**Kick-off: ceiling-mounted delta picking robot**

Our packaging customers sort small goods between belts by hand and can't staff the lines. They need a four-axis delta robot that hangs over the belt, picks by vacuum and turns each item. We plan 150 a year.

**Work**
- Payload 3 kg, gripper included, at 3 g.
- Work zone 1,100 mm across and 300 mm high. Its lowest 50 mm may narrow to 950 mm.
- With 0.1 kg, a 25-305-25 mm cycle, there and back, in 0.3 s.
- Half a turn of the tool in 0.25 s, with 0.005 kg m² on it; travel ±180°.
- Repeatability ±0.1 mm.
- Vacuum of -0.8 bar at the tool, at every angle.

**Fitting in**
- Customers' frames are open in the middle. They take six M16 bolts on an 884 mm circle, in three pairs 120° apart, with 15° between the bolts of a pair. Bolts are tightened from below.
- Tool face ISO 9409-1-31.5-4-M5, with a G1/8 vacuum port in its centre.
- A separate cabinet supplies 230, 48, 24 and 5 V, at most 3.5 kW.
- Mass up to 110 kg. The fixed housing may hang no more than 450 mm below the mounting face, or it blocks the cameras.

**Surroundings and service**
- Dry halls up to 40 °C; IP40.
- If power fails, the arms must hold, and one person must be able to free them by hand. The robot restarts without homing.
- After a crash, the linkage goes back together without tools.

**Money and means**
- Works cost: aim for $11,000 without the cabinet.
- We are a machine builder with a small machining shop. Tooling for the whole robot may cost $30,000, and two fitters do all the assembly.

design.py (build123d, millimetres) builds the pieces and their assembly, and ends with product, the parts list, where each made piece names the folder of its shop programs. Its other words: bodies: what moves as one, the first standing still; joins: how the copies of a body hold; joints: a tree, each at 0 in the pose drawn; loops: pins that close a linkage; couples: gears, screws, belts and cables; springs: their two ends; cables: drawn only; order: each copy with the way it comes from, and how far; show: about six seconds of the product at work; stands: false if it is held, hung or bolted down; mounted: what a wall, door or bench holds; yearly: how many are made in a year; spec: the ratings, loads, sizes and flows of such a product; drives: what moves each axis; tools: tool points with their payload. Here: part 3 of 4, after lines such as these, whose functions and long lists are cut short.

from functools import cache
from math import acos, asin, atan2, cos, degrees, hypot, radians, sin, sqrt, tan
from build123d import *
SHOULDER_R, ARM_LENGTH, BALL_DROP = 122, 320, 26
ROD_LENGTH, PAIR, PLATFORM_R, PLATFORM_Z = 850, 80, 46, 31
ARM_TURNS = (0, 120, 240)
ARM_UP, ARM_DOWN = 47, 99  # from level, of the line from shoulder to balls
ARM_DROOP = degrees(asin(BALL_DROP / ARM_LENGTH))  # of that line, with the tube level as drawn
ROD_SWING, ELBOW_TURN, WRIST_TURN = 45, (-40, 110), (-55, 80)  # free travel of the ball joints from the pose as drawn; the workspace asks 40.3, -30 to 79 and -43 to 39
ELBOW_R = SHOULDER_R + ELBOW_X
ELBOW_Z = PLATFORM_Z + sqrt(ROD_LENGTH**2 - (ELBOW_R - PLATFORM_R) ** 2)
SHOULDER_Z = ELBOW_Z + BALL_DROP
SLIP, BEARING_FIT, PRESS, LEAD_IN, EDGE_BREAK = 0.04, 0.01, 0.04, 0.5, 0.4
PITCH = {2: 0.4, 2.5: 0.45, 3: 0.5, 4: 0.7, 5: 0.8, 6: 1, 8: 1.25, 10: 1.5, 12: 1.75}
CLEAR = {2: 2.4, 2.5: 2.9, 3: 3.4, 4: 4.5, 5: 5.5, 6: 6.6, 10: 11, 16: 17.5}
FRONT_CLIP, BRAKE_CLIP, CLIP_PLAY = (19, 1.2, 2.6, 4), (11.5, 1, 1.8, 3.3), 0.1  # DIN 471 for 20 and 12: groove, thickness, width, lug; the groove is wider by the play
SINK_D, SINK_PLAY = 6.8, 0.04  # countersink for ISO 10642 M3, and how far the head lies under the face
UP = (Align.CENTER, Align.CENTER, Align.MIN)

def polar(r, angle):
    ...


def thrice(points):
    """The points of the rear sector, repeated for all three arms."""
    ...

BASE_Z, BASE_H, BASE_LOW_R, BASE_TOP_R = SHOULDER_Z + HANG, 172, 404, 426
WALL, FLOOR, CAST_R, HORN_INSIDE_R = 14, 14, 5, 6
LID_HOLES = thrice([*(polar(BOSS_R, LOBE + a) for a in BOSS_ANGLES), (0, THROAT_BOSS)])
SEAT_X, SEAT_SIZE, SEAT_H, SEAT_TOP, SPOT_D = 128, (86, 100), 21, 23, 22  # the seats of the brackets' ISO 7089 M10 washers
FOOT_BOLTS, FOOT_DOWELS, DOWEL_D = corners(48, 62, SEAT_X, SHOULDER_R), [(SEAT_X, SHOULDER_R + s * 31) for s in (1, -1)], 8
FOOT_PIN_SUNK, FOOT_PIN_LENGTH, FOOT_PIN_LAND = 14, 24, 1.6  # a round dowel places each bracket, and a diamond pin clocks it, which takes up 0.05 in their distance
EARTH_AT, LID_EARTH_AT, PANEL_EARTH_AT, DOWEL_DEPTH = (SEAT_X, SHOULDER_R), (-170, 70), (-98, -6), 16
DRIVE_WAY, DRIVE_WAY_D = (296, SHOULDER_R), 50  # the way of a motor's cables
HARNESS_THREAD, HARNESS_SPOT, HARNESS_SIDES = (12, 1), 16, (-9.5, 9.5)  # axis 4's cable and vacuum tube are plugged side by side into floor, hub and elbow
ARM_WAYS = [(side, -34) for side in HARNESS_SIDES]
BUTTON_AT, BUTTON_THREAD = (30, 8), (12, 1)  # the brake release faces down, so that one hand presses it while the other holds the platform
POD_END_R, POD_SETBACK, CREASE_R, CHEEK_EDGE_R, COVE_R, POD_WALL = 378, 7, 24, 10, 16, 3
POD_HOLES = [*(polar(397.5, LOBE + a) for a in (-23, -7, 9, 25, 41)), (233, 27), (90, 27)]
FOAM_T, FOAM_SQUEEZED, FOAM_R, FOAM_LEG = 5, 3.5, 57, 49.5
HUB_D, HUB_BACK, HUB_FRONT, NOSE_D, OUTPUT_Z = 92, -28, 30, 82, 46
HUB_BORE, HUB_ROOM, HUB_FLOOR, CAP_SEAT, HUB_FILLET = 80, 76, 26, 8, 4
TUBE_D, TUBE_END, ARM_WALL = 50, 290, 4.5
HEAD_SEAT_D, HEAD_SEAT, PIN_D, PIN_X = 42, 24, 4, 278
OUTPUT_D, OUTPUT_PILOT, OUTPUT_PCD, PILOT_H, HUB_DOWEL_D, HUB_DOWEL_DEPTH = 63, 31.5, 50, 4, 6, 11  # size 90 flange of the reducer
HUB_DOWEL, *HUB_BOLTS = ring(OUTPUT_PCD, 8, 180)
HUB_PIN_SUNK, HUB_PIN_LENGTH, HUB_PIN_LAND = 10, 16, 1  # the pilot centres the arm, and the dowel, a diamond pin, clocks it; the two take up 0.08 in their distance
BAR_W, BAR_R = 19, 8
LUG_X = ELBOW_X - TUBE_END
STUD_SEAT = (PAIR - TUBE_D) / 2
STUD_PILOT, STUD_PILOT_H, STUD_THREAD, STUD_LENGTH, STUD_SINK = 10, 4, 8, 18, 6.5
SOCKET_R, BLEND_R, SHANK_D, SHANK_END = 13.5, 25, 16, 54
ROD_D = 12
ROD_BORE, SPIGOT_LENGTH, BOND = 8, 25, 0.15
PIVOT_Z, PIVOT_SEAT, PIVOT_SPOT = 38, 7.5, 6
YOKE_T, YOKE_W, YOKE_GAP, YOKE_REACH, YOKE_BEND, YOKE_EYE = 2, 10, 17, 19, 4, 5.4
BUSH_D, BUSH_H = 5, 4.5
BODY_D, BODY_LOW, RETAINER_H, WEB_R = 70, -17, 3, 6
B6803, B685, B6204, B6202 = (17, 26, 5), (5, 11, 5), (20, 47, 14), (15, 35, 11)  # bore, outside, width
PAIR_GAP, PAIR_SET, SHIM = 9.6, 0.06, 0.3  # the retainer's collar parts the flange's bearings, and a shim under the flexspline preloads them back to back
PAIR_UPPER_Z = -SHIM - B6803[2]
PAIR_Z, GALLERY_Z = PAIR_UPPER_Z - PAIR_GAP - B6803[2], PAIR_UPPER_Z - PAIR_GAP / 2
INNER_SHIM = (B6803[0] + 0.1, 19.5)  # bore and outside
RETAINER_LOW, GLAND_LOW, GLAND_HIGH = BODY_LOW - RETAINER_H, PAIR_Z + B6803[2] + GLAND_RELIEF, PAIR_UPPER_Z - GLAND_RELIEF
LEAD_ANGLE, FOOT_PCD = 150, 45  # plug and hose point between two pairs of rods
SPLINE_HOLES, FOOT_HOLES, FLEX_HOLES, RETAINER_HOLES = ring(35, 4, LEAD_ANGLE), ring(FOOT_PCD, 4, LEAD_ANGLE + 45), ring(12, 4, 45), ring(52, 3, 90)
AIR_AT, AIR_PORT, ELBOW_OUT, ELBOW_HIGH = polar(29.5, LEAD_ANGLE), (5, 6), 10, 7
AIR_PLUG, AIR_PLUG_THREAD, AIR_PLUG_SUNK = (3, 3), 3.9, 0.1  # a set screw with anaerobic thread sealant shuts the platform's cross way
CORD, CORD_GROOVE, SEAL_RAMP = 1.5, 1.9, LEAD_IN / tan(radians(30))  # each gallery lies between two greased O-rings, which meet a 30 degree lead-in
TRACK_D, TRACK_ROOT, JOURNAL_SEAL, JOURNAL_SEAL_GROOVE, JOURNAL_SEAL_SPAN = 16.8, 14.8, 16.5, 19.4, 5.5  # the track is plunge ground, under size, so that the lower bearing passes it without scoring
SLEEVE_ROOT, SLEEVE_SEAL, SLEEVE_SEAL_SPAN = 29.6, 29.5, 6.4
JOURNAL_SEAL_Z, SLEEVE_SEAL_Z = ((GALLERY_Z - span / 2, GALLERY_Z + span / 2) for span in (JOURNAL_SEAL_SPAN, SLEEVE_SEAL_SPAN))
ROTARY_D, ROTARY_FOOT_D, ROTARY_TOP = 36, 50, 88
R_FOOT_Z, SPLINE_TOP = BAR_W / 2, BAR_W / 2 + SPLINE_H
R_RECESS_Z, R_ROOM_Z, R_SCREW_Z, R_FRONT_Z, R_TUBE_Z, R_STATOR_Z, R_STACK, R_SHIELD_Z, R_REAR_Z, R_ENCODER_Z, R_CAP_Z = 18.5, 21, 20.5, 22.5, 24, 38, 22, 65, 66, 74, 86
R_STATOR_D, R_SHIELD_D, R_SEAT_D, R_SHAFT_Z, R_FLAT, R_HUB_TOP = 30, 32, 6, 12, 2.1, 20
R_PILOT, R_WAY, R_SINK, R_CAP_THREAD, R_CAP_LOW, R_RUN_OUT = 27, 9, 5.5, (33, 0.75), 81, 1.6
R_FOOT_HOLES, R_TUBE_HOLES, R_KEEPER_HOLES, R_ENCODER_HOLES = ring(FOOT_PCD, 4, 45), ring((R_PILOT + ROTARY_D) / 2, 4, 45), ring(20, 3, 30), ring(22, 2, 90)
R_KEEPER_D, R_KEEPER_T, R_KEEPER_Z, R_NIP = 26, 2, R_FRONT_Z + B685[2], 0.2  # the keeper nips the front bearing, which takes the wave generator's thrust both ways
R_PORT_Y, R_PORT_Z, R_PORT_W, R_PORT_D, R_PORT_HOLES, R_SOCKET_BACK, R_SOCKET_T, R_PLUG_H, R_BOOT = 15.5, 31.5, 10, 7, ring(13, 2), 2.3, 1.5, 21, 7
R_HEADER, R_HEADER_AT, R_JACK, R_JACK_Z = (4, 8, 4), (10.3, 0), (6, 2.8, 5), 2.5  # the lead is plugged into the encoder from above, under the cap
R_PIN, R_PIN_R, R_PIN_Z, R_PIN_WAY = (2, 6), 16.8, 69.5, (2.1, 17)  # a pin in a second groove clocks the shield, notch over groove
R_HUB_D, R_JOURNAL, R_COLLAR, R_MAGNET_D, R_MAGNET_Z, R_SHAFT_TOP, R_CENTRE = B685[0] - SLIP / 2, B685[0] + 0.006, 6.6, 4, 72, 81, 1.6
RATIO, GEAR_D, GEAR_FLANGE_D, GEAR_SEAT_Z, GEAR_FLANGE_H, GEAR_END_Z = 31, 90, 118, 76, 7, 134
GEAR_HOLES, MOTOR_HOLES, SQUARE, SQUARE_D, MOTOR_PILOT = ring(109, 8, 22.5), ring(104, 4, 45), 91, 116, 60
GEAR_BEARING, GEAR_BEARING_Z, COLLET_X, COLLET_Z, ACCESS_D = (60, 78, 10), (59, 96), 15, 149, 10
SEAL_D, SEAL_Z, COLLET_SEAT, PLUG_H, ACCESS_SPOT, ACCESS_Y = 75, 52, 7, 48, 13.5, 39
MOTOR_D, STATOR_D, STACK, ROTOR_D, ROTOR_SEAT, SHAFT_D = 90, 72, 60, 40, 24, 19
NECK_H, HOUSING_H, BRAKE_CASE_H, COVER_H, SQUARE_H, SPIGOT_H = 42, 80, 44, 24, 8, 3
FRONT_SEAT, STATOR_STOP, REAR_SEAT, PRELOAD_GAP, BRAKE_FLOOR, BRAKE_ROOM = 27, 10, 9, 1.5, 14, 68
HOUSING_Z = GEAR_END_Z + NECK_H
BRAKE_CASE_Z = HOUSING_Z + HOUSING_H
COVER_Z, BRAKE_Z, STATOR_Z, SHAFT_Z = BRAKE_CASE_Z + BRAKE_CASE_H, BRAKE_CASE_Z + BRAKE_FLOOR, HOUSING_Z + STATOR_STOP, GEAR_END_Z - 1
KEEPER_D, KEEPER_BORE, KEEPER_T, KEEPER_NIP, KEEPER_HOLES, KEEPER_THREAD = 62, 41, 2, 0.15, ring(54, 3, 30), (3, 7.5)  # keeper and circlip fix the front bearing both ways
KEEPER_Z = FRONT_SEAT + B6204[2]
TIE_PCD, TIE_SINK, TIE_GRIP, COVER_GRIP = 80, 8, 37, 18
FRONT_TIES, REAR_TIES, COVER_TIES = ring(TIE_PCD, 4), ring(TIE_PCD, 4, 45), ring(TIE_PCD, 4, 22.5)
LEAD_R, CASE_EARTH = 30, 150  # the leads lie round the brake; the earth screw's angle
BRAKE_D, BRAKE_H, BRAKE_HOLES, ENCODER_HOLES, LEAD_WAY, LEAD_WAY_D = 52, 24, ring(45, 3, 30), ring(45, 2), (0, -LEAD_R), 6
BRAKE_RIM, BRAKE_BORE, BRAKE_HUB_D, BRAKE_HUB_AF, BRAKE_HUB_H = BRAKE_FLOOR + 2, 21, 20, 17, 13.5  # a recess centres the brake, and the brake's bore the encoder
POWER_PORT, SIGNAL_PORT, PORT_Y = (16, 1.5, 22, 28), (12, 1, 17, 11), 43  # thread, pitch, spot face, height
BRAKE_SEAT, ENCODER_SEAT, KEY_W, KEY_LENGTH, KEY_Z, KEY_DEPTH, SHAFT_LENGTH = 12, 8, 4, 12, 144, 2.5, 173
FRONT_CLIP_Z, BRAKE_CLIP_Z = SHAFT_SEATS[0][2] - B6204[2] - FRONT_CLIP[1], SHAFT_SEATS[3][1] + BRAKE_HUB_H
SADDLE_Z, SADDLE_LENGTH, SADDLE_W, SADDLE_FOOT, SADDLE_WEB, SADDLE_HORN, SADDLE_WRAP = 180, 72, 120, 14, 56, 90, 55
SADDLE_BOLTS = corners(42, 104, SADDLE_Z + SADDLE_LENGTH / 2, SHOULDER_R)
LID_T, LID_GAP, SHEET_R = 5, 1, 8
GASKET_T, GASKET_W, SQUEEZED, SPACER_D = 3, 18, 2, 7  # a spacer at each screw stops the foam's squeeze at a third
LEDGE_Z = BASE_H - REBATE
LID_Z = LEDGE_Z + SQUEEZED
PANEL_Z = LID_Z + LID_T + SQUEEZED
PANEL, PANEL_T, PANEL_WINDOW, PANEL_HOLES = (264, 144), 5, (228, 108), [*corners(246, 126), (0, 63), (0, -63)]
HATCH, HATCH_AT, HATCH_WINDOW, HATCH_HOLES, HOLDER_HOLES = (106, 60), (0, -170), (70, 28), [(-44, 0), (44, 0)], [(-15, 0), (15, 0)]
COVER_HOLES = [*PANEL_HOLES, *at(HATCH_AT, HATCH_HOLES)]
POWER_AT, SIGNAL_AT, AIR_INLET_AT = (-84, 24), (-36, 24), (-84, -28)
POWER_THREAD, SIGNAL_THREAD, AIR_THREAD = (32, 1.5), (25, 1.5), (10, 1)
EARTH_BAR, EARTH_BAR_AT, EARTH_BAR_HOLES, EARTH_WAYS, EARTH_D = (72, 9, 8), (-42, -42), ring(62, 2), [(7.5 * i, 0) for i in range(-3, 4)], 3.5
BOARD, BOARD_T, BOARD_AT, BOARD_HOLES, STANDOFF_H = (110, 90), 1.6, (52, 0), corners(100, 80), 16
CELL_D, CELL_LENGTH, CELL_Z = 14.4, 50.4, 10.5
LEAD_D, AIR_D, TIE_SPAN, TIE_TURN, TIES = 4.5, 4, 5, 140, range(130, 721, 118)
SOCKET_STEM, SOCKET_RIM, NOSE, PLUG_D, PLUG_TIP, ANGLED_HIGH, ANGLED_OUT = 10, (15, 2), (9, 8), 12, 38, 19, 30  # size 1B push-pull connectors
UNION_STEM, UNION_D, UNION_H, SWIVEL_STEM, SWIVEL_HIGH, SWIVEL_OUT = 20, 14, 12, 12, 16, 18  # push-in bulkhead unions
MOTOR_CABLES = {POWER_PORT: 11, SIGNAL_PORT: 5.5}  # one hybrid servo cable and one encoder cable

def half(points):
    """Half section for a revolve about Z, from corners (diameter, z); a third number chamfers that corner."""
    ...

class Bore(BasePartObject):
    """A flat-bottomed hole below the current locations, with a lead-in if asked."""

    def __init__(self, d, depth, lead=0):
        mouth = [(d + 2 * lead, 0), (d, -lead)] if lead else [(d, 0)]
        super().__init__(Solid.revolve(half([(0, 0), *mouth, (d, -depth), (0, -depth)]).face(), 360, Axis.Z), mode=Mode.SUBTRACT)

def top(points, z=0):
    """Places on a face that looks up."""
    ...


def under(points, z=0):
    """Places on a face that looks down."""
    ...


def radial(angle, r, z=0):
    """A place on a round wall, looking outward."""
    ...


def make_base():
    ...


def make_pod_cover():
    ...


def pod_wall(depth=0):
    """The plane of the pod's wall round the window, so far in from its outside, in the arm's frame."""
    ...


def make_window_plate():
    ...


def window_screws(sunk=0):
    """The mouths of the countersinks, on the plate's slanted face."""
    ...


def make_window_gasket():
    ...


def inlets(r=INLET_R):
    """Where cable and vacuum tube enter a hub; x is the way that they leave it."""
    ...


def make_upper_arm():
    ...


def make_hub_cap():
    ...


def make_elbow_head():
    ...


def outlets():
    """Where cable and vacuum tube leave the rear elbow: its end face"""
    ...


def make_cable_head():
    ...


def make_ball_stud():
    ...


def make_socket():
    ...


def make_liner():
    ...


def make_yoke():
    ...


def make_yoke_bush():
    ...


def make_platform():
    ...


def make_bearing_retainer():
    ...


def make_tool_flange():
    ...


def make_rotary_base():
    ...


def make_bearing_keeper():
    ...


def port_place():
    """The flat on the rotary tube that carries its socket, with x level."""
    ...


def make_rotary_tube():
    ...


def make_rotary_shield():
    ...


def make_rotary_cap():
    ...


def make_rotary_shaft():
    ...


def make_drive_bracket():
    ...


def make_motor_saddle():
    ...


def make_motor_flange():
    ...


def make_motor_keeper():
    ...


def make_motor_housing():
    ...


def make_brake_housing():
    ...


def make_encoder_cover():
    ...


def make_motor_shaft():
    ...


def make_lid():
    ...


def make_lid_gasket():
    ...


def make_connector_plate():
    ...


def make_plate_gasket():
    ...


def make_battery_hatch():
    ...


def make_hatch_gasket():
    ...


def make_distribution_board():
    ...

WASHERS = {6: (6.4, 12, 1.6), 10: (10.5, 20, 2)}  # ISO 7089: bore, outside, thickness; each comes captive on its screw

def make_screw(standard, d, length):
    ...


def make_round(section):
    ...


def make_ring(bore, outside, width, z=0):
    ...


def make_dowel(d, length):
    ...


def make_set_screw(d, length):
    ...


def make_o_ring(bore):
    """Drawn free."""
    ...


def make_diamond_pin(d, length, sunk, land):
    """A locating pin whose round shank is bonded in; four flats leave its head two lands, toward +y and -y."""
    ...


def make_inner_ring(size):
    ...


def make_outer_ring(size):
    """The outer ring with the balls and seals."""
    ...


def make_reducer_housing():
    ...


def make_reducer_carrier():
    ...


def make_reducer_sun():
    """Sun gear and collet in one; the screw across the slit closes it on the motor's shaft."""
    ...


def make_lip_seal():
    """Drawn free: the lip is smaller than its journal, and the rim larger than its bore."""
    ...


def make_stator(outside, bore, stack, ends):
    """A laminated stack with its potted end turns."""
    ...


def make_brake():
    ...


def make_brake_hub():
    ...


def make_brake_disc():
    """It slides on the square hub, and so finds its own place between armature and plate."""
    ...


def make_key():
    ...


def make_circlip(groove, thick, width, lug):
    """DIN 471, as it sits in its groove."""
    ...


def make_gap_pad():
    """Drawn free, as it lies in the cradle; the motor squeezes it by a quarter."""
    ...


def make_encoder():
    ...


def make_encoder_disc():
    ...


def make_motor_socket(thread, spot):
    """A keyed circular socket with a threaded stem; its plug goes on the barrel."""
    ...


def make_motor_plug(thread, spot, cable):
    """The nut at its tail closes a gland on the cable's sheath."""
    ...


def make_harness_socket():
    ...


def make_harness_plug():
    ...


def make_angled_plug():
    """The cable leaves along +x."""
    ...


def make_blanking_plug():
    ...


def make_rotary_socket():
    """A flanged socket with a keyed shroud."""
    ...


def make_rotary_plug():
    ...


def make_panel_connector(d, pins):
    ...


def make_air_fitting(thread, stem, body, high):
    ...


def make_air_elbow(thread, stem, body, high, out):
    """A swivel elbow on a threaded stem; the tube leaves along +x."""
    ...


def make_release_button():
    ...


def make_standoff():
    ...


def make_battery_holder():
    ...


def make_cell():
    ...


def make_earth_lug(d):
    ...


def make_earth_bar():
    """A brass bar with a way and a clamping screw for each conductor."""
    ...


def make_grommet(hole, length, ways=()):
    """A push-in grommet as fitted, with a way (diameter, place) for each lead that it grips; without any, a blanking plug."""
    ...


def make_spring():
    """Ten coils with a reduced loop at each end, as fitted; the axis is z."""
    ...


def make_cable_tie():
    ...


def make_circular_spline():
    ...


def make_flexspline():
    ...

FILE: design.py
def make_wave_generator():
    with BuildPart() as generator:
        revolve(half([(CLEAR[2.5], R_SHAFT_Z - 2), (26.2, R_SHAFT_Z - 2), (26.2, SPLINE_TOP - 0.5), (12, SPLINE_TOP - 0.5), (12, R_HUB_TOP), (CLEAR[2.5], R_HUB_TOP)]), Axis.Z)
        with BuildSketch(Plane.XY.offset(R_SHAFT_Z)):
            Circle(B685[0] / 2)
            with Locations((R_FLAT + 0.02, 0)):
                Rectangle(2, 6, align=(Align.MIN, Align.CENTER), mode=Mode.SUBTRACT)
        extrude(amount=R_HUB_TOP - R_SHAFT_Z, mode=Mode.SUBTRACT)
    return generator.part


def make_encoder_magnet():
    end = R_SHAFT_TOP - R_ENCODER_Z
    return make_round([(R_MAGNET_D, 1), (6.5, 1), (6.5, end + 0.8), (0, end + 0.8), (0, end), (R_MAGNET_D, end)])


def jack_outline(z):
    """The keyed plug of the flat lead, in the encoder's frame."""
    with BuildSketch(Plane.XY.offset(z)) as outline:
        with Locations(R_HEADER_AT):
            Trapezoid(*R_JACK[:2], 75, rotation=90)
    return outline.sketch


def make_rotary_encoder_plug():
    with BuildPart() as plug:
        extrude(jack_outline(R_JACK_Z), amount=R_JACK[2])
    return plug.part


def make_rotary_encoder():
    with BuildPart() as encoder:
        revolve(half([(7.5, -1.5), (R_WAY - SLIP / 2, -1.5, 0.3), (R_WAY - SLIP / 2, 0), (26.5, 0), (26.5, 1.5), (17.5, 1.5), (17.5, 10.5, LEAD_IN), (0, 10.5), (0, 9), (7.5, 9)]), Axis.Z)
        Box(18, ROTARY_D, ROTARY_D, mode=Mode.INTERSECT)
        with Locations(top([R_HEADER_AT], 1.5)):
            Box(*R_HEADER, align=UP)
        extrude(jack_outline(R_JACK_Z), amount=R_JACK[2], mode=Mode.SUBTRACT)
        with Locations(top(R_ENCODER_HOLES, 1.5)):
            Bore(CLEAR[2], 1.5)
    return encoder.part


# Where everything sits
SECTORS = [Rot(0, 0, a) for a in ARM_TURNS]
BASE, PLATFORM, FLIP = Pos(0, 0, BASE_Z), Pos(0, 0, PLATFORM_Z), Rot(180, 0, 0)
DRIVES = [s * Plane((0, SHOULDER_R, SHOULDER_Z), x_dir=(0, 1, 0), z_dir=(1, 0, 0)).location for s in SECTORS]
PAIRS = [s * Plane((0, ELBOW_R, ELBOW_Z), x_dir=(1, 0, 0), z_dir=(0, ELBOW_R - PLATFORM_R, ELBOW_Z - PLATFORM_Z)).location for s in SECTORS]
RODS = [p * Rot(0, 0, a) * Pos(-PAIR / 2, 0, 0) for p in PAIRS for a in (0, 180)]
ELBOW_AND_WRIST = (Pos(0, 0, 0), Pos(0, 0, -ROD_LENGTH) * FLIP)
ENDS = [r * e for r in RODS for e in ELBOW_AND_WRIST]
BALLS = [e * Rot(0, -90, 0) for e in ENDS]
PIVOTS = [e * radial(side, PIVOT_SEAT, -PIVOT_Z) for e in ENDS for side in (90, -90)]
LINKS = [p * e * Pos(0, 0, -PIVOT_Z) for p in PAIRS for e in ELBOW_AND_WRIST]
PANEL_TOP, HATCH_LOW = BASE * Pos(0, 0, PANEL_Z + PANEL_T), BASE * Pos(*HATCH_AT, PANEL_Z)
BOARD_PLACE = BASE * Pos(*BOARD_AT, PANEL_Z - STANDOFF_H) * FLIP
POWER_PLACE, SIGNAL_PLACE = radial(90, PORT_Y, BRAKE_CASE_Z + POWER_PORT[3]), radial(90, PORT_Y, COVER_Z + SIGNAL_PORT[3])
HARNESS = [[BASE * place for place in under(ARM_WAYS)], [DRIVES[0] * place for place in inlets()], [DRIVES[0] * Pos(TUBE_END, 0) * place for place in outlets()]]  # floor, hub, elbow
(FLOOR_SOCKET, FLOOR_UNION), (HUB_SOCKET, HUB_UNION), (HEAD_SOCKET, HEAD_UNION) = HARNESS
ACCESS = Pos(COLLET_X, 0) * radial(90, ACCESS_Y, COLLET_Z)
ROTARY, AIR_OUTLET = PLATFORM * Rot(0, 0, LEAD_ANGLE - 90), PLATFORM * Pos(*AIR_AT, BAR_W / 2) * Rot(0, 0, LEAD_ANGLE)
ROTARY_PORT, TIED = ROTARY * port_place(), RODS[0] * Rot(0, 0, TIE_TURN)
BUTTON, EARTH_BAR_PLACE = BASE * Pos(*BUTTON_AT) * FLIP, BASE * Pos(*EARTH_BAR_AT, PANEL_Z) * FLIP
CASE_LUG = Pos(*polar(LEAD_R, CASE_EARTH), BRAKE_CASE_Z + BRAKE_RIM) * Rot(0, 0, CASE_EARTH + 90)
EARTHS = [BASE * Pos(*EARTH_AT, SEAT_H), BASE * Pos(*LID_EARTH_AT, LID_Z) * FLIP, BASE * Pos(*PANEL_EARTH_AT, PANEL_Z) * FLIP]
PORTS = {POWER_PORT: POWER_PLACE, SIGNAL_PORT: SIGNAL_PLACE}
FLOOR_WAYS = [(d, (PORTS[port].position.Z - DRIVE_WAY[0], 0)) for port, d in MOTOR_CABLES.items()]
FRONT_Z, REAR_Z, ENCODER_Z = GEAR_END_Z + FRONT_SEAT, BRAKE_CASE_Z + REAR_SEAT - B6202[2], BRAKE_Z + BRAKE_H

# Name: standard, thread, length
SCREWS = {
    "Lid screw": ("ISO7380", 4, 16), "Plate screw": ("ISO7380", 4, 12), "Board screw": ("ISO4762", 3, 6), "Holder screw": ("ISO7380", 3, 6), "Earth screw": ("ISO4762", 4, 6),
    "Bracket screw": ("ISO4762", 10, 45), "Reducer screw": ("ISO4762", 5, 20), "Motor screw": ("ISO4762", 5, 16), "Collet screw": ("ISO4762", 5, 16), "Tie screw": ("ISO4762", 4, 45),
    "Cover screw": ("ISO4762", 4, 25), "Brake screw": ("ISO4762", 3, 25), "Encoder screw": ("ISO4762", 3, 6), "Disc screw": ("ISO4762", 3, 10), "Pod screw": ("ISO10642", 3, 12),
    "Hub screw": ("ISO4762", 6, 30), "Pivot screw": ("ISO4762", 3, 10), "Retainer screw": ("ISO10642", 3, 10), "Flexspline screw": ("ISO4762", 3, 8), "Spline screw": ("ISO4762", 2.5, 12),
    "Generator screw": ("ISO4762", 2.5, 6), "Rotary encoder screw": ("ISO4762", 2, 5), "Foot screw": ("ISO4762", 2.5, 16), "Tube screw": ("ISO4762", 2, 10), "Keeper screw": ("ISO4762", 2, 6),
    "Port screw": ("ISO4762", 2, 5), "Earth bar screw": ("ISO4762", 4, 12), "Case earth screw": ("ISO4762", 3, 6),
    "Motor keeper screw": ("ISO7380", 3, 8), "Saddle screw": ("ISO4762", 6, 25), "Window screw": ("ISO10642", 3, 16),
}
DRIVE_SCREWS = ("Bracket screw", "Reducer screw", "Motor screw", "Collet screw", "Hub screw")  # class 10.9, the others A2-70


def within(frames, places, shape):
    """A copy of the shape at each place of each frame."""
    return [frame * place * shape for frame in frames for place in places]


def on_drives(z, shape):
    return within(DRIVES, [Pos(0, 0, z)], shape)


def on_platform(heights, shape):
    return within([PLATFORM], [Pos(0, 0, z) for z in heights], shape)


def screw(name):
    return make_screw(*SCREWS[name])


if __name__ == "__main__":
    assembly = Compound(children=[
        BASE * make_base(),  # Base-1
        BASE * Pos(0, 0, LEDGE_Z) * make_lid_gasket(),  # Lid gasket-1
        *within([BASE], [*top(LID_HOLES, LEDGE_Z), *top(COVER_HOLES, LID_Z + LID_T)], make_ring(4.3, SPACER_D, SQUEEZED)),  # Gasket spacer
        BASE * Pos(0, 0, LID_Z) * make_lid(),  # Lid-1
        *within([BASE], top(LID_HOLES, LID_Z + LID_T), screw("Lid screw")),  # Lid screw
        BASE * Pos(0, 0, LID_Z + LID_T) * make_plate_gasket(),  # Plate gasket-1
        BASE * Pos(0, 0, PANEL_Z) * make_connector_plate(),  # Connector plate-1
        BASE * Pos(*HATCH_AT, LID_Z + LID_T) * make_hatch_gasket(),  # Hatch gasket-1
        HATCH_LOW * make_battery_hatch(),  # Battery hatch-1
        *within([PANEL_TOP], top(COVER_HOLES), screw("Plate screw")),  # Plate screw
        PANEL_TOP * Pos(*POWER_AT) * make_panel_connector(POWER_THREAD[0], 16),  # Power connector-1
        PANEL_TOP * Pos(*SIGNAL_AT) * make_panel_connector(SIGNAL_THREAD[0], 12),  # Signal connector-1
        PANEL_TOP * Pos(*AIR_INLET_AT) * make_air_fitting(AIR_THREAD[0], 14, 14, 16),  # Air inlet-1
        BUTTON * make_release_button(),  # Release button-1
        *within([BOARD_PLACE], top(BOARD_HOLES, -STANDOFF_H), make_standoff()),  # Standoff
        BOARD_PLACE * make_distribution_board(),  # Distribution board-1
        *within([BOARD_PLACE], top(BOARD_HOLES, BOARD_T), screw("Board screw")),  # Board screw
        HATCH_LOW * FLIP * make_battery_holder(),  # Battery holder-1
        *within([HATCH_LOW], under(HOLDER_HOLES, -1.5), screw("Holder screw")),  # Holder screw
        HATCH_LOW * Pos(-CELL_LENGTH / 2, 0, -CELL_Z) * Rot(0, 90, 0) * make_cell(),  # Cell-1
        *within(EARTHS, [Pos(0, 0)], make_earth_lug(4)),  # Earth lug
        *within(EARTHS, [Pos(0, 0, 1)], screw("Earth screw")),  # Earth screw
        EARTH_BAR_PLACE * make_earth_bar(),  # Earth bar-1
        *within([EARTH_BAR_PLACE], top(EARTH_BAR_HOLES, EARTH_BAR[2]), screw("Earth bar screw")),  # Earth bar screw
        *within(SECTORS, [BASE * Pos(*DRIVE_WAY, FLOOR)], make_grommet(DRIVE_WAY_D, FLOOR, FLOOR_WAYS)),  # Floor grommet
        *within([FLOOR_SOCKET, HUB_SOCKET, HEAD_SOCKET], [Pos(0, 0)], make_harness_socket()),  # Harness socket
        *within([FLOOR_SOCKET, HEAD_SOCKET], [Pos(0, 0)], make_harness_plug()),  # Harness plug
        HUB_SOCKET * make_angled_plug(),  # Angled plug-1
        *within([FLOOR_UNION, HEAD_UNION], [Pos(0, 0)], make_air_fitting(HARNESS_THREAD[0], UNION_STEM, UNION_D, UNION_H)),  # Air union
        HUB_UNION * make_air_elbow(HARNESS_THREAD[0], SWIVEL_STEM, UNION_D, SWIVEL_HIGH, SWIVEL_OUT),  # Air swivel-1
        *within(DRIVES[1:], inlets(), make_blanking_plug()),  # Blanking plug
        *on_drives(0, make_motor_saddle()),  # Motor saddle
        *within([BASE], under(thrice(SADDLE_BOLTS), -SADDLE_FOOT), screw("Saddle screw")),  # Saddle screw
        *on_drives(SADDLE_Z, make_gap_pad()),  # Gap pad
        *on_drives(0, make_drive_bracket()),  # Drive bracket
        *within([BASE], top(thrice(FOOT_BOLTS), SEAT_H), make_ring(*WASHERS[10])),  # Bracket washer
        *within([BASE], top(thrice(FOOT_BOLTS), SEAT_H + WASHERS[10][2]), screw("Bracket screw")),  # Bracket screw
        *within(SECTORS, [BASE * Pos(*FOOT_DOWELS[0], -FOOT_PIN_SUNK)], make_dowel(DOWEL_D, FOOT_PIN_LENGTH)),  # Bracket dowel
        *within(SECTORS, [BASE * Pos(*FOOT_DOWELS[1], -FOOT_PIN_SUNK) * Rot(0, 0, 90)], make_diamond_pin(DOWEL_D, FOOT_PIN_LENGTH, FOOT_PIN_SUNK, FOOT_PIN_LAND)),  # Bracket diamond pin
        *on_drives(0, make_reducer_housing()),  # Reducer housing
        *on_drives(0, make_reducer_carrier()),  # Reducer carrier
        *on_drives(0, make_reducer_sun()),  # Reducer sun
        *within(DRIVES, [Pos(0, 0, z) for z in GEAR_BEARING_Z], make_inner_ring(GEAR_BEARING)),  # Output bearing inner
        *within(DRIVES, [Pos(0, 0, z) for z in GEAR_BEARING_Z], make_outer_ring(GEAR_BEARING)),  # Output bearing outer
        *on_drives(GEAR_BEARING_Z[1] + GEAR_BEARING[2], make_ring(GEAR_BEARING[0], 68, 7)),  # Output lock nut
        *on_drives(SEAL_Z, make_lip_seal()),  # Output seal
        *within(DRIVES, top(GEAR_HOLES, GEAR_SEAT_Z + GEAR_FLANGE_H), screw("Reducer screw")),  # Reducer screw
        *within(DRIVES, [Pos(COLLET_X, 0) * radial(90, COLLET_SEAT, COLLET_Z)], screw("Collet screw")),  # Collet screw
        *on_drives(GEAR_END_Z, make_motor_flange()),  # Motor flange
        *within(DRIVES, [ACCESS], make_grommet(ACCESS_D, 6)),  # Access plug
        *within(DRIVES, top(MOTOR_HOLES, GEAR_END_Z + SQUARE_H), screw("Motor screw")),  # Motor screw
        *on_drives(HOUSING_Z, make_motor_housing()),  # Motor housing
        *on_drives(STATOR_Z, make_stator(STATOR_D, ROTOR_D + 1, STACK, 6)),  # Stator
        *on_drives(STATOR_Z, make_ring(ROTOR_SEAT, ROTOR_D, STACK)),  # Rotor
        *on_drives(SHAFT_Z, make_motor_shaft()),  # Motor shaft
        *on_drives(FRONT_Z, make_inner_ring(B6204)),  # Front bearing inner
        *on_drives(FRONT_Z, make_outer_ring(B6204)),  # Front bearing outer
        *on_drives(SHAFT_Z + FRONT_CLIP_Z, make_circlip(*FRONT_CLIP)),  # Bearing circlip
        *on_drives(GEAR_END_Z + KEEPER_Z, make_motor_keeper()),  # Motor keeper
        *within(DRIVES, top(KEEPER_HOLES, GEAR_END_Z + KEEPER_Z + KEEPER_T), screw("Motor keeper screw")),  # Motor keeper screw
        *on_drives(REAR_Z, make_inner_ring(B6202)),  # Rear bearing inner
        *on_drives(REAR_Z, make_outer_ring(B6202)),  # Rear bearing outer
        *on_drives(BRAKE_CASE_Z + REAR_SEAT, make_ring(29, B6202[1] - 0.4, PRELOAD_GAP)),  # Wave spring
        *on_drives(BRAKE_CASE_Z, make_brake_housing()),  # Brake housing
        *within(DRIVES, [*under(FRONT_TIES, HOUSING_Z - TIE_GRIP), *top(REAR_TIES, BRAKE_CASE_Z + TIE_GRIP)], screw("Tie screw")),  # Tie screw
        *within(DRIVES, [Pos(BRAKE_SEAT / 2 - KEY_DEPTH, 0, SHAFT_Z + KEY_Z)], make_key()),  # Key
        *within(DRIVES, [CASE_LUG], make_earth_lug(3)),  # Case earth lug
        *within(DRIVES, [CASE_LUG * Pos(0, 0, 1)], screw("Case earth screw")),  # Case earth screw
        *on_drives(BRAKE_Z, make_brake()),  # Brake
        *on_drives(BRAKE_Z, make_brake_hub()),  # Brake hub
        *on_drives(SHAFT_Z + BRAKE_CLIP_Z, make_circlip(*BRAKE_CLIP)),  # Brake circlip
        *on_drives(BRAKE_Z, make_brake_disc()),  # Brake disc
        *within(DRIVES, top(BRAKE_HOLES, ENCODER_Z - 4), screw("Brake screw")),  # Brake screw
        *on_drives(ENCODER_Z, make_encoder()),  # Encoder
        *on_drives(ENCODER_Z, make_encoder_disc()),  # Encoder disc
        *within(DRIVES, top(ENCODER_HOLES, ENCODER_Z + 2), screw("Encoder screw")),  # Encoder screw
        *on_drives(SHAFT_Z + SHAFT_LENGTH + 3, screw("Disc screw")),  # Disc screw
        *on_drives(COVER_Z, make_encoder_cover()),  # Encoder cover
        *within(DRIVES, top(COVER_TIES, COVER_Z + COVER_GRIP), screw("Cover screw")),  # Cover screw
        *within(DRIVES, [POWER_PLACE], make_motor_socket(POWER_PORT[0], POWER_PORT[2])),  # Power socket
        *within(DRIVES, [POWER_PLACE], make_motor_plug(POWER_PORT[0], POWER_PORT[2], MOTOR_CABLES[POWER_PORT])),  # Power plug
        *within(DRIVES, [SIGNAL_PLACE], make_motor_socket(SIGNAL_PORT[0], SIGNAL_PORT[2])),  # Encoder socket
        *within(DRIVES, [SIGNAL_PLACE], make_motor_plug(SIGNAL_PORT[0], SIGNAL_PORT[2], MOTOR_CABLES[SIGNAL_PORT])),  # Encoder plug
        *on_drives(0, make_window_plate()),  # Window plate
        *within(DRIVES, window_screws(SINK_PLAY), screw("Window screw")),  # Window screw
        *within(DRIVES, [pod_wall(POD_WALL + FOAM_SQUEEZED).offset(-FOAM_T).location], make_window_gasket()),  # Window gasket
        *within(SECTORS, [BASE], make_pod_cover()),  # Pod cover
        *within([BASE], under(thrice(POD_HOLES), SINK_PLAY - POD_WALL), screw("Pod screw")),  # Pod screw
        *on_drives(0, make_upper_arm()),  # Upper arm
        *within(DRIVES, under(HUB_BOLTS, HUB_FLOOR), make_ring(*WASHERS[6])),  # Hub washer
        *within(DRIVES, under(HUB_BOLTS, HUB_FLOOR - WASHERS[6][2]), screw("Hub screw")),  # Hub screw
        *within(DRIVES, top([HUB_DOWEL], OUTPUT_Z - HUB_PIN_SUNK), make_diamond_pin(HUB_DOWEL_D, HUB_PIN_LENGTH, HUB_PIN_SUNK, HUB_PIN_LAND)),  # Hub dowel
        *on_drives(HUB_BACK, make_hub_cap()),  # Hub cap
        DRIVES[0] * Pos(TUBE_END, 0) * make_cable_head(),  # Cable head-1
        *within(DRIVES[1:], [Pos(TUBE_END, 0)], make_elbow_head()),  # Elbow head
        *within(DRIVES, [Pos(PIN_X, 0) * radial(90, TUBE_D / 2 - 8)], make_dowel(PIN_D, 8)),  # Head pin
        *within(BALLS, [Pos(0, 0)], make_ball_stud()),  # Ball stud
        *within(RODS, [Pos(0, 0, SHANK_END - ROD_LENGTH)], make_ring(ROD_BORE, ROD_D, ROD_LENGTH - 2 * SHANK_END)),  # Rod
        *within(ENDS, [Pos(0, 0)], make_socket()),  # Socket
        *within(BALLS, [Pos(0, 0)], make_liner()),  # Liner
        *within(ENDS, [Pos(0, 0, -PIVOT_Z)], make_yoke()),  # Yoke
        *within(PIVOTS, [Pos(0, 0)], make_yoke_bush()),  # Yoke bush
        *within(PIVOTS, [Pos(0, 0, BUSH_H)], screw("Pivot screw")),  # Pivot screw
        *within(LINKS, [Rot(0, 90, 0)], make_spring()),  # Spring
        *within([TIED], [Pos(0, 0, -z) for z in TIES], make_cable_tie()),  # Cable tie
        PLATFORM * make_platform(),  # Platform-1
        PLATFORM * radial(LEAD_ANGLE, BODY_D / 2 - AIR_PLUG_SUNK, GALLERY_Z) * make_set_screw(*AIR_PLUG),  # Air plug-1
        *on_platform((PAIR_Z, PAIR_UPPER_Z - PAIR_SET), make_inner_ring(B6803)),  # Flange bearing inner
        *on_platform((PAIR_Z, PAIR_UPPER_Z), make_outer_ring(B6803)),  # Flange bearing outer
        PLATFORM * make_ring(*INNER_SHIM, SHIM + PAIR_SET, -SHIM - PAIR_SET),  # Inner shim-1
        PLATFORM * make_bearing_retainer(),  # Bearing retainer-1
        *on_platform(JOURNAL_SEAL_Z, make_o_ring(JOURNAL_SEAL)),  # Journal seal
        *on_platform(SLEEVE_SEAL_Z, make_o_ring(SLEEVE_SEAL)),  # Sleeve seal
        *within([PLATFORM], under(RETAINER_HOLES, RETAINER_LOW + SINK_PLAY), screw("Retainer screw")),  # Retainer screw
        PLATFORM * make_tool_flange(),  # Tool flange-1
        PLATFORM * make_flexspline(),  # Flexspline-1
        *within([PLATFORM], top(FLEX_HOLES, 3), screw("Flexspline screw")),  # Flexspline screw
        PLATFORM * Pos(0, 0, BAR_W / 2) * make_circular_spline(),  # Circular spline-1
        PLATFORM * make_wave_generator(),  # Wave generator-1
        PLATFORM * Pos(0, 0, R_SHAFT_Z - 2) * FLIP * screw("Generator screw"),  # Generator screw-1
        *within([PLATFORM], top(SPLINE_HOLES, SPLINE_TOP), screw("Spline screw")),  # Spline screw
        ROTARY * make_rotary_base(),  # Rotary base-1
        *within([ROTARY], top(R_FOOT_HOLES, R_SCREW_Z), screw("Foot screw")),  # Foot screw
        *within([ROTARY], under(R_TUBE_HOLES, R_RECESS_Z), screw("Tube screw")),  # Tube screw
        ROTARY * Pos(0, 0, R_KEEPER_Z) * make_bearing_keeper(),  # Bearing keeper-1
        *within([ROTARY], top(R_KEEPER_HOLES, R_KEEPER_Z + R_KEEPER_T), screw("Keeper screw")),  # Keeper screw
        PLATFORM * make_rotary_shaft(),  # Rotary shaft-1
        *on_platform((R_FRONT_Z, R_REAR_Z), make_inner_ring(B685)),  # Rotary bearing inner
        *on_platform((R_FRONT_Z, R_REAR_Z), make_outer_ring(B685)),  # Rotary bearing outer
        PLATFORM * Pos(0, 0, R_STATOR_Z) * make_ring(R_SEAT_D, 15, R_STACK),  # Rotary rotor-1
        PLATFORM * Pos(0, 0, R_STATOR_Z) * make_stator(R_STATOR_D - SLIP, 15.8, R_STACK, 4),  # Rotary stator-1
        ROTARY * make_rotary_tube(),  # Rotary tube-1
        PLATFORM * Pos(0, 0, R_REAR_Z + B685[2]) * make_ring(9.6, B685[1] - 0.2, 0.6),  # Rotary wave spring-1
        ROTARY * make_rotary_shield(),  # Rotary shield-1
        ROTARY * radial(180, R_PIN_R - R_PIN[1], R_PIN_Z) * make_dowel(*R_PIN),  # Shield pin-1
        PLATFORM * Pos(0, 0, R_ENCODER_Z) * make_encoder_magnet(),  # Rotary encoder magnet-1
        ROTARY * Pos(0, 0, R_ENCODER_Z) * make_rotary_encoder(),  # Rotary encoder-1
        ROTARY * Pos(0, 0, R_ENCODER_Z) * make_rotary_encoder_plug(),  # Rotary encoder plug-1
        *within([ROTARY], top(R_ENCODER_HOLES, R_ENCODER_Z + 1.5), screw("Rotary encoder screw")),  # Rotary encoder screw
        PLATFORM * make_rotary_cap(),  # Rotary cap-1
        ROTARY_PORT * make_rotary_socket(),  # Rotary socket-1
        *within([ROTARY_PORT], top(R_PORT_HOLES, R_SOCKET_T), screw("Port screw")),  # Port screw
        ROTARY_PORT * make_rotary_plug(),  # Rotary plug-1
        AIR_OUTLET * make_air_elbow(5, 4, 8, ELBOW_HIGH, ELBOW_OUT),  # Air outlet-1
    ])


def spot(frame, x=0, y=0, z=0):
    return [round(v, 4) for v in (frame * Pos(x, y, z)).position]


def way(frame, x=0, y=0, z=0):
    return [round(v, 6) for v in ((frame * Pos(x, y, z)).position - frame.position).normalized()]


def nth(piece, k=0, each=1):
    """The copies of a piece that belong to the k-th arm, rod or end."""
    return [f"{piece}-{k * each + i + 1}" for i in range(each)]


def those(k, *pieces):
    """The k-th copies of several pieces; (name, count) where there are several of one."""
    return [copy for p in pieces for copy in (nth(p[0], k, p[1]) if isinstance(p, tuple) else nth(p, k))]


def made(name, material, finish, **more):
    return {name: {"folder": name.lower().replace(" ", "_"), "material": material, "finish": finish, **more}}


def bought(unit, finish, material, grams, **more):
    return {"bought": unit, "finish": finish, "material": material, "grams": grams, **more}

def thread(male, d, pitch, start, end):
    return {"male": male, "d": d, "pitch": pitch, "from": list(start), "to": list(end)}


def tapped(d, points, start, end):
    return [thread(False, d, PITCH[d], (*p, start), (*p, end)) for p in points]


def stem(d, pitch, length):
    return [thread(True, d, pitch, (0, 0, 0), (0, 0, -length))]


def ball_range(turn, mirrored=False):
    return {"tilt": [-ROD_SWING, ROD_SWING], "lean": [-ROD_SWING, ROD_SWING], "turn": [-turn[1], -turn[0]] if mirrored else list(turn)}


WHITE, BLACK, ALLOY, CASTING, SHEET, NBR = "#e9ecec paint", "#141414 paint", "aluminium 6061-T6", "aluminium A356", "aluminium 5052-H32", "rubber NBR"  # the foundry delivers its castings in T6
REDUCER = "two-stage planetary reducer, size 90 flange, 31:1, 140 N m rated, 250 N m accelerating, 420 N m in an emergency, reduced backlash of 1 arcmin at most, with its output bearings and seal"
MOTOR, SMALL_MOTOR = "frameless servo motor 72 x 60, 230 V 1 kW, 3.2 N m at 3000 rpm, 5.5 A (16.5 A peak), with a thermistor in its winding", "frameless servo motor 30 x 22, 48 V 50 W, 0.06 N m at 8000 rpm, 1.5 A (4.5 A peak)"
BRAKE, ENCODER, SMALL_ENCODER = "spring-applied brake 24 V 7 W, 2.4 N m", "multi-turn absolute encoder, 17 bit, 5 V, to 105 C", "multi-turn absolute magnetic encoder, 14 bit, 5 V, with a keyed 5-pole header and its plug"
WAVE_SET = "strain wave reducer, component set, size 11, 30:1, 2.2 N m"
POWER_PAIR, SIGNAL_PAIR = "M17 keyed power connector, 6 poles, 630 V 14 A (20 A peak), socket and latching plug with a gland for one 9.5 to 12 cable", "M12 keyed signal connector, 5 poles, socket and latching plug"
ROTARY_PAIR = "miniature keyed connector, 8 poles, 60 V 3 A (5 A peak), flange socket and latching plug with cable clamp and angled bend relief"
HARNESS_PAIR = "keyed push-pull connector size 1B, 8 poles, 60 V 5 A, screw-in socket M12 x 1 and latching plug with collet clamp and bend relief"

pieces = {
    **made("Base", CASTING, WHITE), **made("Lid", SHEET, WHITE), **made("Connector plate", SHEET, "aluminium"), **made("Battery hatch", SHEET, "aluminium"),
    **made("Lid gasket", "foam", "black rubber"), **made("Plate gasket", "foam", "black rubber"), **made("Hatch gasket", "foam", "black rubber"), **made("Distribution board", "FR4", "green plastic"),
    **made("Drive bracket", CASTING, "aluminium"), **made("Motor flange", ALLOY, "aluminium"), **made("Motor housing", ALLOY, BLACK),
    **made("Brake housing", ALLOY, BLACK), **made("Encoder cover", ALLOY, BLACK), **made("Motor shaft", "alloy steel 42CrMo4", "steel"),
    **made("Motor keeper", "stainless steel 304", "stainless steel"), **made("Motor saddle", "aluminium 6063-T6", "aluminium"),
    **made("Window plate", "ABS", "#f1f3f3 plastic"), **made("Window gasket", "foam", "black rubber"), **made("Cable head", ALLOY, WHITE),
    **made("Pod cover", "ABS", "#f1f3f3 plastic"), **made("Upper arm", CASTING, WHITE), **made("Hub cap", "acetal (POM)", "#f1f3f3 plastic"), **made("Elbow head", ALLOY, WHITE),
    **made("Ball stud", "alloy steel 42CrMo4", "blackened steel", threads=[thread(True, STUD_THREAD, PITCH[STUD_THREAD], (0, 0, -STUD_SEAT - STUD_PILOT_H), (0, 0, -STUD_SEAT - STUD_LENGTH))]),
    **made("Socket", ALLOY, WHITE), **made("Liner", "acetal (POM)", "black plastic"), **made("Yoke", "stainless steel 304", "stainless steel"), **made("Yoke bush", "phosphor bronze", "bronze"),
    **made("Platform", ALLOY, WHITE), **made("Bearing retainer", ALLOY, WHITE), **made("Tool flange", "stainless steel 303", "stainless steel"),
    **made("Rotary base", ALLOY, BLACK), **made("Bearing keeper", "stainless steel 304", "stainless steel"),
    **made("Rotary tube", ALLOY, BLACK, threads=[thread(False, *R_CAP_THREAD, (0, 0, R_CAP_Z), (0, 0, R_CAP_LOW - 1))]),
    **made("Rotary cap", ALLOY, "aluminium", threads=[thread(True, *R_CAP_THREAD, (0, 0, R_CAP_LOW), (0, 0, R_CAP_Z))]),
    **made("Rotary shield", ALLOY, "aluminium"), **made("Rotary shaft", "stainless steel 303", "stainless steel"),
    **{name: {"bought": f"{standard} M{d}x{length}", "finish": "blackened steel" if name in DRIVE_SCREWS else "stainless steel"} for name, (standard, d, length) in SCREWS.items()},
    "Bracket dowel": {"bought": "ISO2338 8x24"}, "Head pin": {"bought": "ISO2338 4x8"}, "Shield pin": {"bought": "ISO2338 2x6"},
    "Bracket diamond pin": bought("diamond locating pin 8 f7 x 24, hardened and ground", "steel", "steel", 7.7),
    "Hub dowel": bought("diamond locating pin 6 f7 x 16, hardened and ground", "steel", "steel", 2.9),
    "Hub washer": {"bought": "ISO7089 M6"}, "Bracket washer": {"bought": "ISO7089 M10"},
    **{f"{name} bearing {part}": {"bought": f"BEARING {number}"} for name, number in (("Front", 6204), ("Rear", 6202), ("Flange", 6803), ("Rotary", 685)) for part in ("inner", "outer")},
    "Reducer housing": bought(REDUCER, "blackened steel", "steel", 1850, threads=tapped(5, MOTOR_HOLES, GEAR_END_Z, GEAR_END_Z - 10)),
    "Reducer carrier": bought(REDUCER, "steel", "steel", 1900, threads=tapped(6, HUB_BOLTS, OUTPUT_Z, OUTPUT_Z + 14)),
    "Reducer sun": bought(REDUCER, "steel", "steel", 230, threads=[thread(False, 5, PITCH[5], (COLLET_X, -0.75, COLLET_Z), (COLLET_X, -14, COLLET_Z))]),
    "Output bearing inner": bought(REDUCER, "steel", "steel", 40), "Output bearing outer": bought(REDUCER, "steel", "steel", 65),
    "Output lock nut": bought(REDUCER, "steel", "steel", 44), "Output seal": bought(REDUCER, "black rubber", NBR, 12),
    "Stator": bought(MOTOR, "copper", "steel", 1250), "Rotor": bought(MOTOR, "steel", "steel", 365),
    "Brake": bought(BRAKE, "zinc steel", "steel", 290, threads=tapped(3, ENCODER_HOLES, BRAKE_H, BRAKE_H - 7)), "Brake disc": bought(BRAKE, "dark grey plastic", "steel", 20), "Brake hub": bought(BRAKE, "steel", "steel", 16),
    "Encoder": bought(ENCODER, "black plastic", "PBT-GF30", 35), "Encoder disc": bought(ENCODER, "aluminium", "aluminium", 7),
    "Wave spring": bought("wave spring for a 35 bearing, 2.8 free, 60 N at 1.5", "steel", "spring steel", 2), "Rotary wave spring": bought("wave spring for an 11 bearing, 1.0 free, 8 N at 0.6", "steel", "spring steel", 0.1),
    "Key": bought("parallel key DIN 6885 A 4 x 4 x 12", "steel", "steel", 1.4),
    "Bearing circlip": bought("circlip DIN 471 20 x 1.2", "blackened steel", "spring steel", 1.3, flexible=True), "Brake circlip": bought("circlip DIN 471 12 x 1", "blackened steel", "spring steel", 0.5, flexible=True),
    "Gap pad": bought("thermal gap pad 88 x 72 x 2, 3 W/mK, Shore 00 30, one side tacky", "grey rubber", "silicone", 35),
    "Harness socket": bought(HARNESS_PAIR, "nickel", "brass", 7, threads=stem(*HARNESS_THREAD, SOCKET_STEM)), "Harness plug": bought(HARNESS_PAIR, "nickel", "brass", 14), "Angled plug": bought(HARNESS_PAIR, "nickel", "brass", 24),
    "Air union": bought("push-in bulkhead union M12 x 1 for 4 mm tube", "nickel", "brass", 16, threads=stem(*HARNESS_THREAD, UNION_STEM)),
    "Air swivel": bought("push-in bulkhead swivel elbow M12 x 1 for 4 mm tube", "nickel", "brass", 20, threads=stem(*HARNESS_THREAD, SWIVEL_STEM)),
    "Power socket": bought(POWER_PAIR, "nickel", "brass", 28, threads=stem(*POWER_PORT[:2], 8)), "Power plug": bought(POWER_PAIR, "nickel", "brass", 45),
    "Encoder socket": bought(SIGNAL_PAIR, "nickel", "brass", 14, threads=stem(*SIGNAL_PORT[:2], 8)), "Encoder plug": bought(SIGNAL_PAIR, "black plastic", "PA6", 16),
    "Rotary socket": bought(ROTARY_PAIR, "black plastic", "PBT-GF30", 1), "Rotary plug": bought(ROTARY_PAIR, "black plastic", "PBT-GF30", 2),
    "Power connector": bought("keyed panel connector M32 x 1.5, 16 poles with leading earth, 400 V 20 A, for the 230 V, 48 V and 24 V supply", "nickel", "brass", 130, threads=stem(*POWER_THREAD, 9)),
    "Signal connector": bought("keyed panel connector M25 x 1.5, 12 poles", "nickel", "brass", 70, threads=stem(*SIGNAL_THREAD, 9)),
    "Air inlet": bought("push-in bulkhead union M10 x 1 for 4 mm tube", "nickel", "brass", 14, threads=stem(*AIR_THREAD, 14)),
    "Air outlet": bought("push-in swivel elbow M5 for 4 mm tube", "black plastic", "brass", 4, threads=stem(5, PITCH[5], 4)),
    "Release button": bought("momentary push button M12 x 1 with guard ring, 24 V 3 A", "stainless steel", "stainless steel", 13, threads=stem(*BUTTON_THREAD, 8)),
    "Standoff": bought("hexagon standoff M3 x 16, male and female", "brass", "brass", 3, threads=[*stem(3, PITCH[3], PANEL_T), *tapped(3, [(0, 0)], STANDOFF_H, STANDOFF_H - 7)]),
    "Battery holder": bought("holder for one AA cell, with leads and plug", "black plastic", "PP", 6), "Cell": bought("lithium thionyl chloride primary cell ER14505, 3.6 V 2.4 Ah", "purple plastic", "steel", 18),
    "Earth lug": bought("toothed ring terminal M4, angled, 2.5 mm2", "tin", "copper", 1), "Gasket spacer": bought("spacer sleeve 4.3 x 7 x 2", "stainless steel", "stainless steel", 0.4),
    "Earth bar": bought("earth terminal bar, 7 ways for 4 mm2", "brass", "brass", 40), "Case earth lug": bought("toothed ring terminal M3, angled, 1.5 mm2", "tin", "copper", 0.6),
    "Inner shim": bought("shim ring 17.1 x 19.5, chosen from 0.1 to 0.8 for 100 N of preload", "steel", "steel", 0.2),
    **{name: {"bought": f"ORING {bore}x{CORD}", "finish": "black rubber", "material": NBR} for name, bore in (("Journal seal", JOURNAL_SEAL), ("Sleeve seal", SLEEVE_SEAL))},
    "Air plug": {"bought": f"ISO4026 M{AIR_PLUG[0]}x{AIR_PLUG[1]}", "finish": "stainless steel"},
    "Floor grommet": bought("slit push-in grommet for a 50 hole, gripping two cables", "black rubber", NBR, 35), "Access plug": bought("push-in blanking plug for a 10 hole", "black rubber", NBR, 0.7),
    "Blanking plug": bought("screw plug M12 x 1 with hexagon socket", "white plastic", "PA6", 1, threads=stem(*HARNESS_THREAD, 6)),
    "Rod": bought("carbon fibre tube 12 x 8, of 230 GPa fibre, cut to 742", "black plastic", "carbon fibre", 72),
    "Spring": bought("extension spring with reduced hooks, 1.8 x 15, 10 coils, 4 N/mm, 20 N initial tension, 9 shorter when free, 56 N as fitted", "stainless steel", "stainless spring steel 301", 9, flexible=True),
    "Cable tie": bought("cable tie 3.6 x 100", "black plastic", "PA6", 0.3, flexible=True),
    "Circular spline": bought(WAVE_SET, "steel", "steel", 29), "Flexspline": bought(WAVE_SET, "steel", "steel", 12), "Wave generator": bought(WAVE_SET, "steel", "steel", 18),
    "Rotary stator": bought(SMALL_MOTOR, "copper", "steel", 85), "Rotary rotor": bought(SMALL_MOTOR, "steel", "steel", 24),
    "Rotary encoder": bought(SMALL_ENCODER, "black plastic", "PBT-GF30", 5), "Rotary encoder magnet": bought(SMALL_ENCODER, "brass", "brass", 1.2), "Rotary encoder plug": bought(SMALL_ENCODER, "white plastic", "PA6", 0.1),
}
pieces["Elbow head"]["threads"] = pieces["Cable head"]["threads"] = tapped(STUD_THREAD, [(LUG_X, -BALL_DROP)], TUBE_D / 2, -TUBE_D / 2)
pieces["Platform"]["threads"] = [thread(False, STUD_THREAD, PITCH[STUD_THREAD], spot(s, -TUBE_D / 2, PLATFORM_R), spot(s, TUBE_D / 2, PLATFORM_R)) for s in SECTORS]

ARMS, END_NAMES = range(3), ("elbow", "wrist")
HEADS = ["Cable head-1", *nth("Elbow head", 0, 2)]
HUB_FITTINGS = [["Harness socket-2", "Air swivel-1"], nth("Blanking plug", 0, 2), nth("Blanking plug", 1, 2)]
ROD_NAMES = [f"rod {k + 1}{side}" for k in ARMS for side in "ab"]
bodies, joins, joints, loops, couples, drives, springs = {"frame": ["Base-1"]}, [], [], [], [], [], []

# A diamond pin is set by its flats, with its lands square to the line to the round dowel or the pilot; anaerobic retaining compound for 150 C keeps it from turning
# A shoulder's peak is what its reducer bears when accelerating; the amplifier limits the motor to that, at 14.7 A
# The controller sets the shoulders' limits, and keeps the platform within its workspace: a shoulder nears its ends only together with the other two
for k, drive in enumerate(DRIVES):
    n = k + 1
    bodies[f"arm {n}"] = [*those(k, "Upper arm", "Reducer carrier", ("Output bearing inner", 2), "Output lock nut", ("Hub washer", 7), ("Hub screw", 7), "Hub dowel", "Hub cap", "Head pin"),
                          HEADS[k], *nth("Ball stud", k, 4)[::2], *HUB_FITTINGS[k]]
    bodies[f"rotor {n}"] = those(k, "Motor shaft", "Rotor", "Front bearing inner", "Bearing circlip", "Rear bearing inner", "Key", "Brake hub", "Brake circlip", "Brake disc", "Encoder disc", "Disc screw", "Reducer sun", "Collet screw")
    joints += [{"name": f"shoulder {n}", "type": "hinge", "on": "frame", "moves": f"arm {n}", "at": spot(drive, z=GEAR_SEAT_Z), "axis": way(drive, z=-1), "range": [round(-ARM_UP - ARM_DROOP, 1), round(ARM_DOWN - ARM_DROOP, 1)]},
               {"name": f"motor {n}", "type": "hinge", "on": "frame", "moves": f"rotor {n}", "at": spot(drive, z=STATOR_Z), "axis": way(drive, z=-1)}]
    couples.append({"follows": f"motor {n}", "drive": f"shoulder {n}", "ratio": RATIO, "between": those(k, "Reducer sun", "Reducer carrier"), "unit": True})
    drives.append({"joint": f"shoulder {n}", "by": those(k, "Stator", "Rotor"), "rated": 93, "peak": 250, "speed": 580, "brake": True})
    joins += [[*those(k, "Stator", "Motor housing"), "press"], [*those(k, "Reducer sun", "Motor shaft"), "clamp"], [HEADS[k], f"Upper arm-{n}", "glue"],
              *([*those(k, p, "Motor shaft"), "press"] for p in ("Rotor", "Front bearing inner", "Rear bearing inner", "Brake hub")),
              [*those(k, "Hub dowel", "Upper arm"), "glue"], [*those(k, "Head pin", "Upper arm"), "press"], [*those(k, "Hub cap", "Upper arm"), "snap"],
              [*those(k, "Bracket dowel", "Drive bracket"), "press"], [*those(k, "Bracket diamond pin", "Drive bracket"), "glue"],
              *([*those(k, p, "Motor shaft"), "snap"] for p in ("Bearing circlip", "Brake circlip")), [*those(k, "Access plug", "Motor flange"), "press"],
              [*those(k, "Gap pad", "Motor saddle"), "glue"], [*those(k, "Window gasket", "Window plate"), "glue"], [f"Floor grommet-{n}", "Base-1", "press"]]
bodies["arm 1"] += ["Angled plug-1", "Harness socket-3", "Harness plug-2", "Air union-2"]

for r, name in enumerate(ROD_NAMES):
    bodies[name] = those(r, "Rod", ("Socket", 2), ("Liner", 2), ("Yoke bush", 4), ("Pivot screw", 4))
    joints.append({"name": f"elbow {name[4:]}", "type": "ball", "on": f"arm {r // 2 + 1}", "moves": name, "at": spot(ENDS[2 * r]), "axis": way(RODS[r], 1), "range": ball_range(ELBOW_TURN, r % 2)})
    if r:
        loops.append({"between": [name, "platform"], "at": spot(ENDS[2 * r + 1]), "axis": way(RODS[r], 1), "type": "ball"})
    for end in (2 * r, 2 * r + 1):
        joins += [[f"Socket-{end + 1}", f"Rod-{r + 1}", "glue"], [*those(end, "Liner", "Socket"), "press"]]
bodies["rod 1a"] += nth("Cable tie", 0, len(TIES))
joins += [[tie, "Rod-1", "tie"] for tie in nth("Cable tie", 0, len(TIES))]

# Spreading a pair takes 64 N to the end of the liner's lip and 103 N to clear the ball, which is 710 MPa in the coils (with Wahl's factor) and 900 MPa in the hooks.
for k in ARMS:
    for e, end in enumerate(END_NAMES):
        link, frame, yokes = f"{end} link {k + 1}", LINKS[2 * k + e], nth("Yoke", k, 4)[e::2]
        bodies[link] = [*yokes, f"Spring-{2 * k + e + 1}"]
        joints.append({"name": f"{end} yoke {k + 1}", "type": "hinge", "on": ROD_NAMES[2 * k], "moves": link, "at": spot(frame, -PAIR / 2), "axis": way(frame, y=1), "range": [-ROD_SWING, ROD_SWING]})
        loops += [{"between": [link, ROD_NAMES[2 * k + 1]], "at": spot(frame, PAIR / 2, side * (YOKE_GAP + YOKE_T) / 2), "axis": way(frame, y=1)} for side in (1, -1)]
        springs.append({"copy": bodies[link][2], "from": [link, spot(frame, YOKE_REACH - PAIR / 2)], "to": [link, spot(frame, PAIR / 2 - YOKE_REACH)]})

bodies["platform"] = [*those(0, "Platform", ("Flange bearing outer", 2), "Air plug", "Bearing retainer", ("Journal seal", 2), ("Sleeve seal", 2), ("Retainer screw", 3), "Circular spline", ("Spline screw", 4), "Rotary base", ("Foot screw", 4), ("Rotary bearing outer", 2),
                             "Bearing keeper", ("Keeper screw", 3), "Rotary stator", "Rotary tube", ("Tube screw", 4), "Rotary wave spring", "Rotary shield", "Shield pin", "Rotary encoder", ("Rotary encoder screw", 2),
                             "Rotary encoder plug", "Rotary cap", "Rotary socket", ("Port screw", 2), "Rotary plug", "Air outlet"), *nth("Ball stud", 0, 12)[1::2]]
bodies["flange"] = those(0, "Tool flange", ("Flange bearing inner", 2), "Inner shim", "Flexspline", ("Flexspline screw", 4))
bodies["rotor 4"] = those(0, "Rotary shaft", "Rotary rotor", ("Rotary bearing inner", 2), "Wave generator", "Generator screw", "Rotary encoder magnet")
joints += [{"name": "wrist 1a", "type": "ball", "on": "rod 1a", "moves": "platform", "at": spot(ENDS[1]), "axis": way(RODS[0], 1), "range": ball_range(WRIST_TURN)},
           {"name": "tool", "type": "hinge", "on": "platform", "moves": "flange", "at": spot(PLATFORM, z=GALLERY_Z), "axis": [0, 0, 1], "range": [-180, 180]},
           {"name": "motor 4", "type": "hinge", "on": "platform", "moves": "rotor 4", "at": spot(PLATFORM, z=R_STATOR_Z), "axis": [0, 0, 1]}]
couples.append({"follows": "motor 4", "drive": "tool", "ratio": -30, "between": ["Wave generator-1", "Flexspline-1"], "unit": True})
drives.append({"joint": "tool", "by": ["Rotary stator-1", "Rotary rotor-1"], "rated": 1.3, "peak": 3.8, "speed": 1600, "brake": False})
joins += [["Rotary stator-1", "Rotary tube-1", "glue"], ["Shield pin-1", "Rotary shield-1", "press"], ["Cell-1", "Battery holder-1", "snap"],
          *([p, "Rotary shaft-1", "press"] for p in nth("Rotary bearing inner", 0, 2)), *([p, "Rotary shaft-1", "glue"] for p in those(0, "Rotary rotor", "Rotary encoder magnet")),
          *([p, "Tool flange-1", "press"] for p in nth("Flange bearing inner", 0, 2))]


def put(copies, frame=None, x=0, y=0, z=0):
    """A step of assembly: the copies come in along (x, y, z) of the frame, from that far away."""
    step = {"put": [copies] if isinstance(copies, str) else copies}
    return {**step, "from": way(frame, x, y, z), "travel": round(Vector(x, y, z).length)} if frame else step


def aside(name, steps, frame, **offset):
    """A group that is built on the bench, and the step that brings it in."""
    return [{"group": name, "steps": steps}, put("@" + name, frame, **offset)]


# A motor's sockets are screwed into the bare housing and cover; the leads are long enough for their crimped contacts to be clicked in before it is closed
def drive_steps(k):
    d, n, one = DRIVES[k], k + 1, lambda *names: those(k, *names)
    rotor = [put(one("Motor shaft")), put(one("Rotor"), d, z=125), put(one("Front bearing inner", "Front bearing outer"), d, z=-45), put(one("Bearing circlip"), d, z=-30),
             put(one("Rear bearing inner", "Rear bearing outer"), d, z=55), put(one("Key"), d, x=10), put(one("Brake hub"), d, z=40), put(one("Brake circlip"), d, z=25)]
    stator = [put(one("Motor housing")), put(one("Stator"), d, z=80)]
    case = [put(one("Brake housing")), put(one("Power socket"), d, y=12), put(one("Case earth lug"), d, z=30), put(one("Case earth screw"), d, z=36)]
    cover = [put(one("Encoder cover")), put(one("Encoder socket"), d, y=12)]
    motor = [put(one("Motor flange")), *aside(f"rotor {n}", rotor, d, z=58), put(one("Motor keeper"), d, z=135), put(one(("Motor keeper screw", 3)), d, z=12),
             *aside(f"stator {n}", stator, d, z=135), put(nth("Tie screw", k, 8)[:4], d, z=-55),
             put(one("Wave spring"), d, z=45), *aside(f"brake housing {n}", case, d, z=55), put(nth("Tie screw", k, 8)[4:], d, z=55), put(one("Brake", "Brake disc"), d, z=40), put(one(("Brake screw", 3)), d, z=40),
             put(one("Encoder", "Encoder disc"), d, z=18), put(one(("Encoder screw", 2), "Disc screw"), d, z=25), *aside(f"encoder cover {n}", cover, d, z=20), put(one(("Cover screw", 4)), d, z=35)]
    unit = [put(one("Reducer housing", "Reducer carrier", "Reducer sun", ("Output bearing inner", 2), ("Output bearing outer", 2), "Output lock nut", "Output seal")),
            *aside(f"motor {n}", motor, d, z=30), put(one(("Motor screw", 4)), d, z=20), put(one("Collet screw"), d, y=60), put(one("Access plug"), d, y=14)]
    return [*aside(f"drive {n}", unit, d, z=35), put(one(("Reducer screw", 8)), d, z=22), put(one("Power plug", "Encoder plug"), d, y=14)]
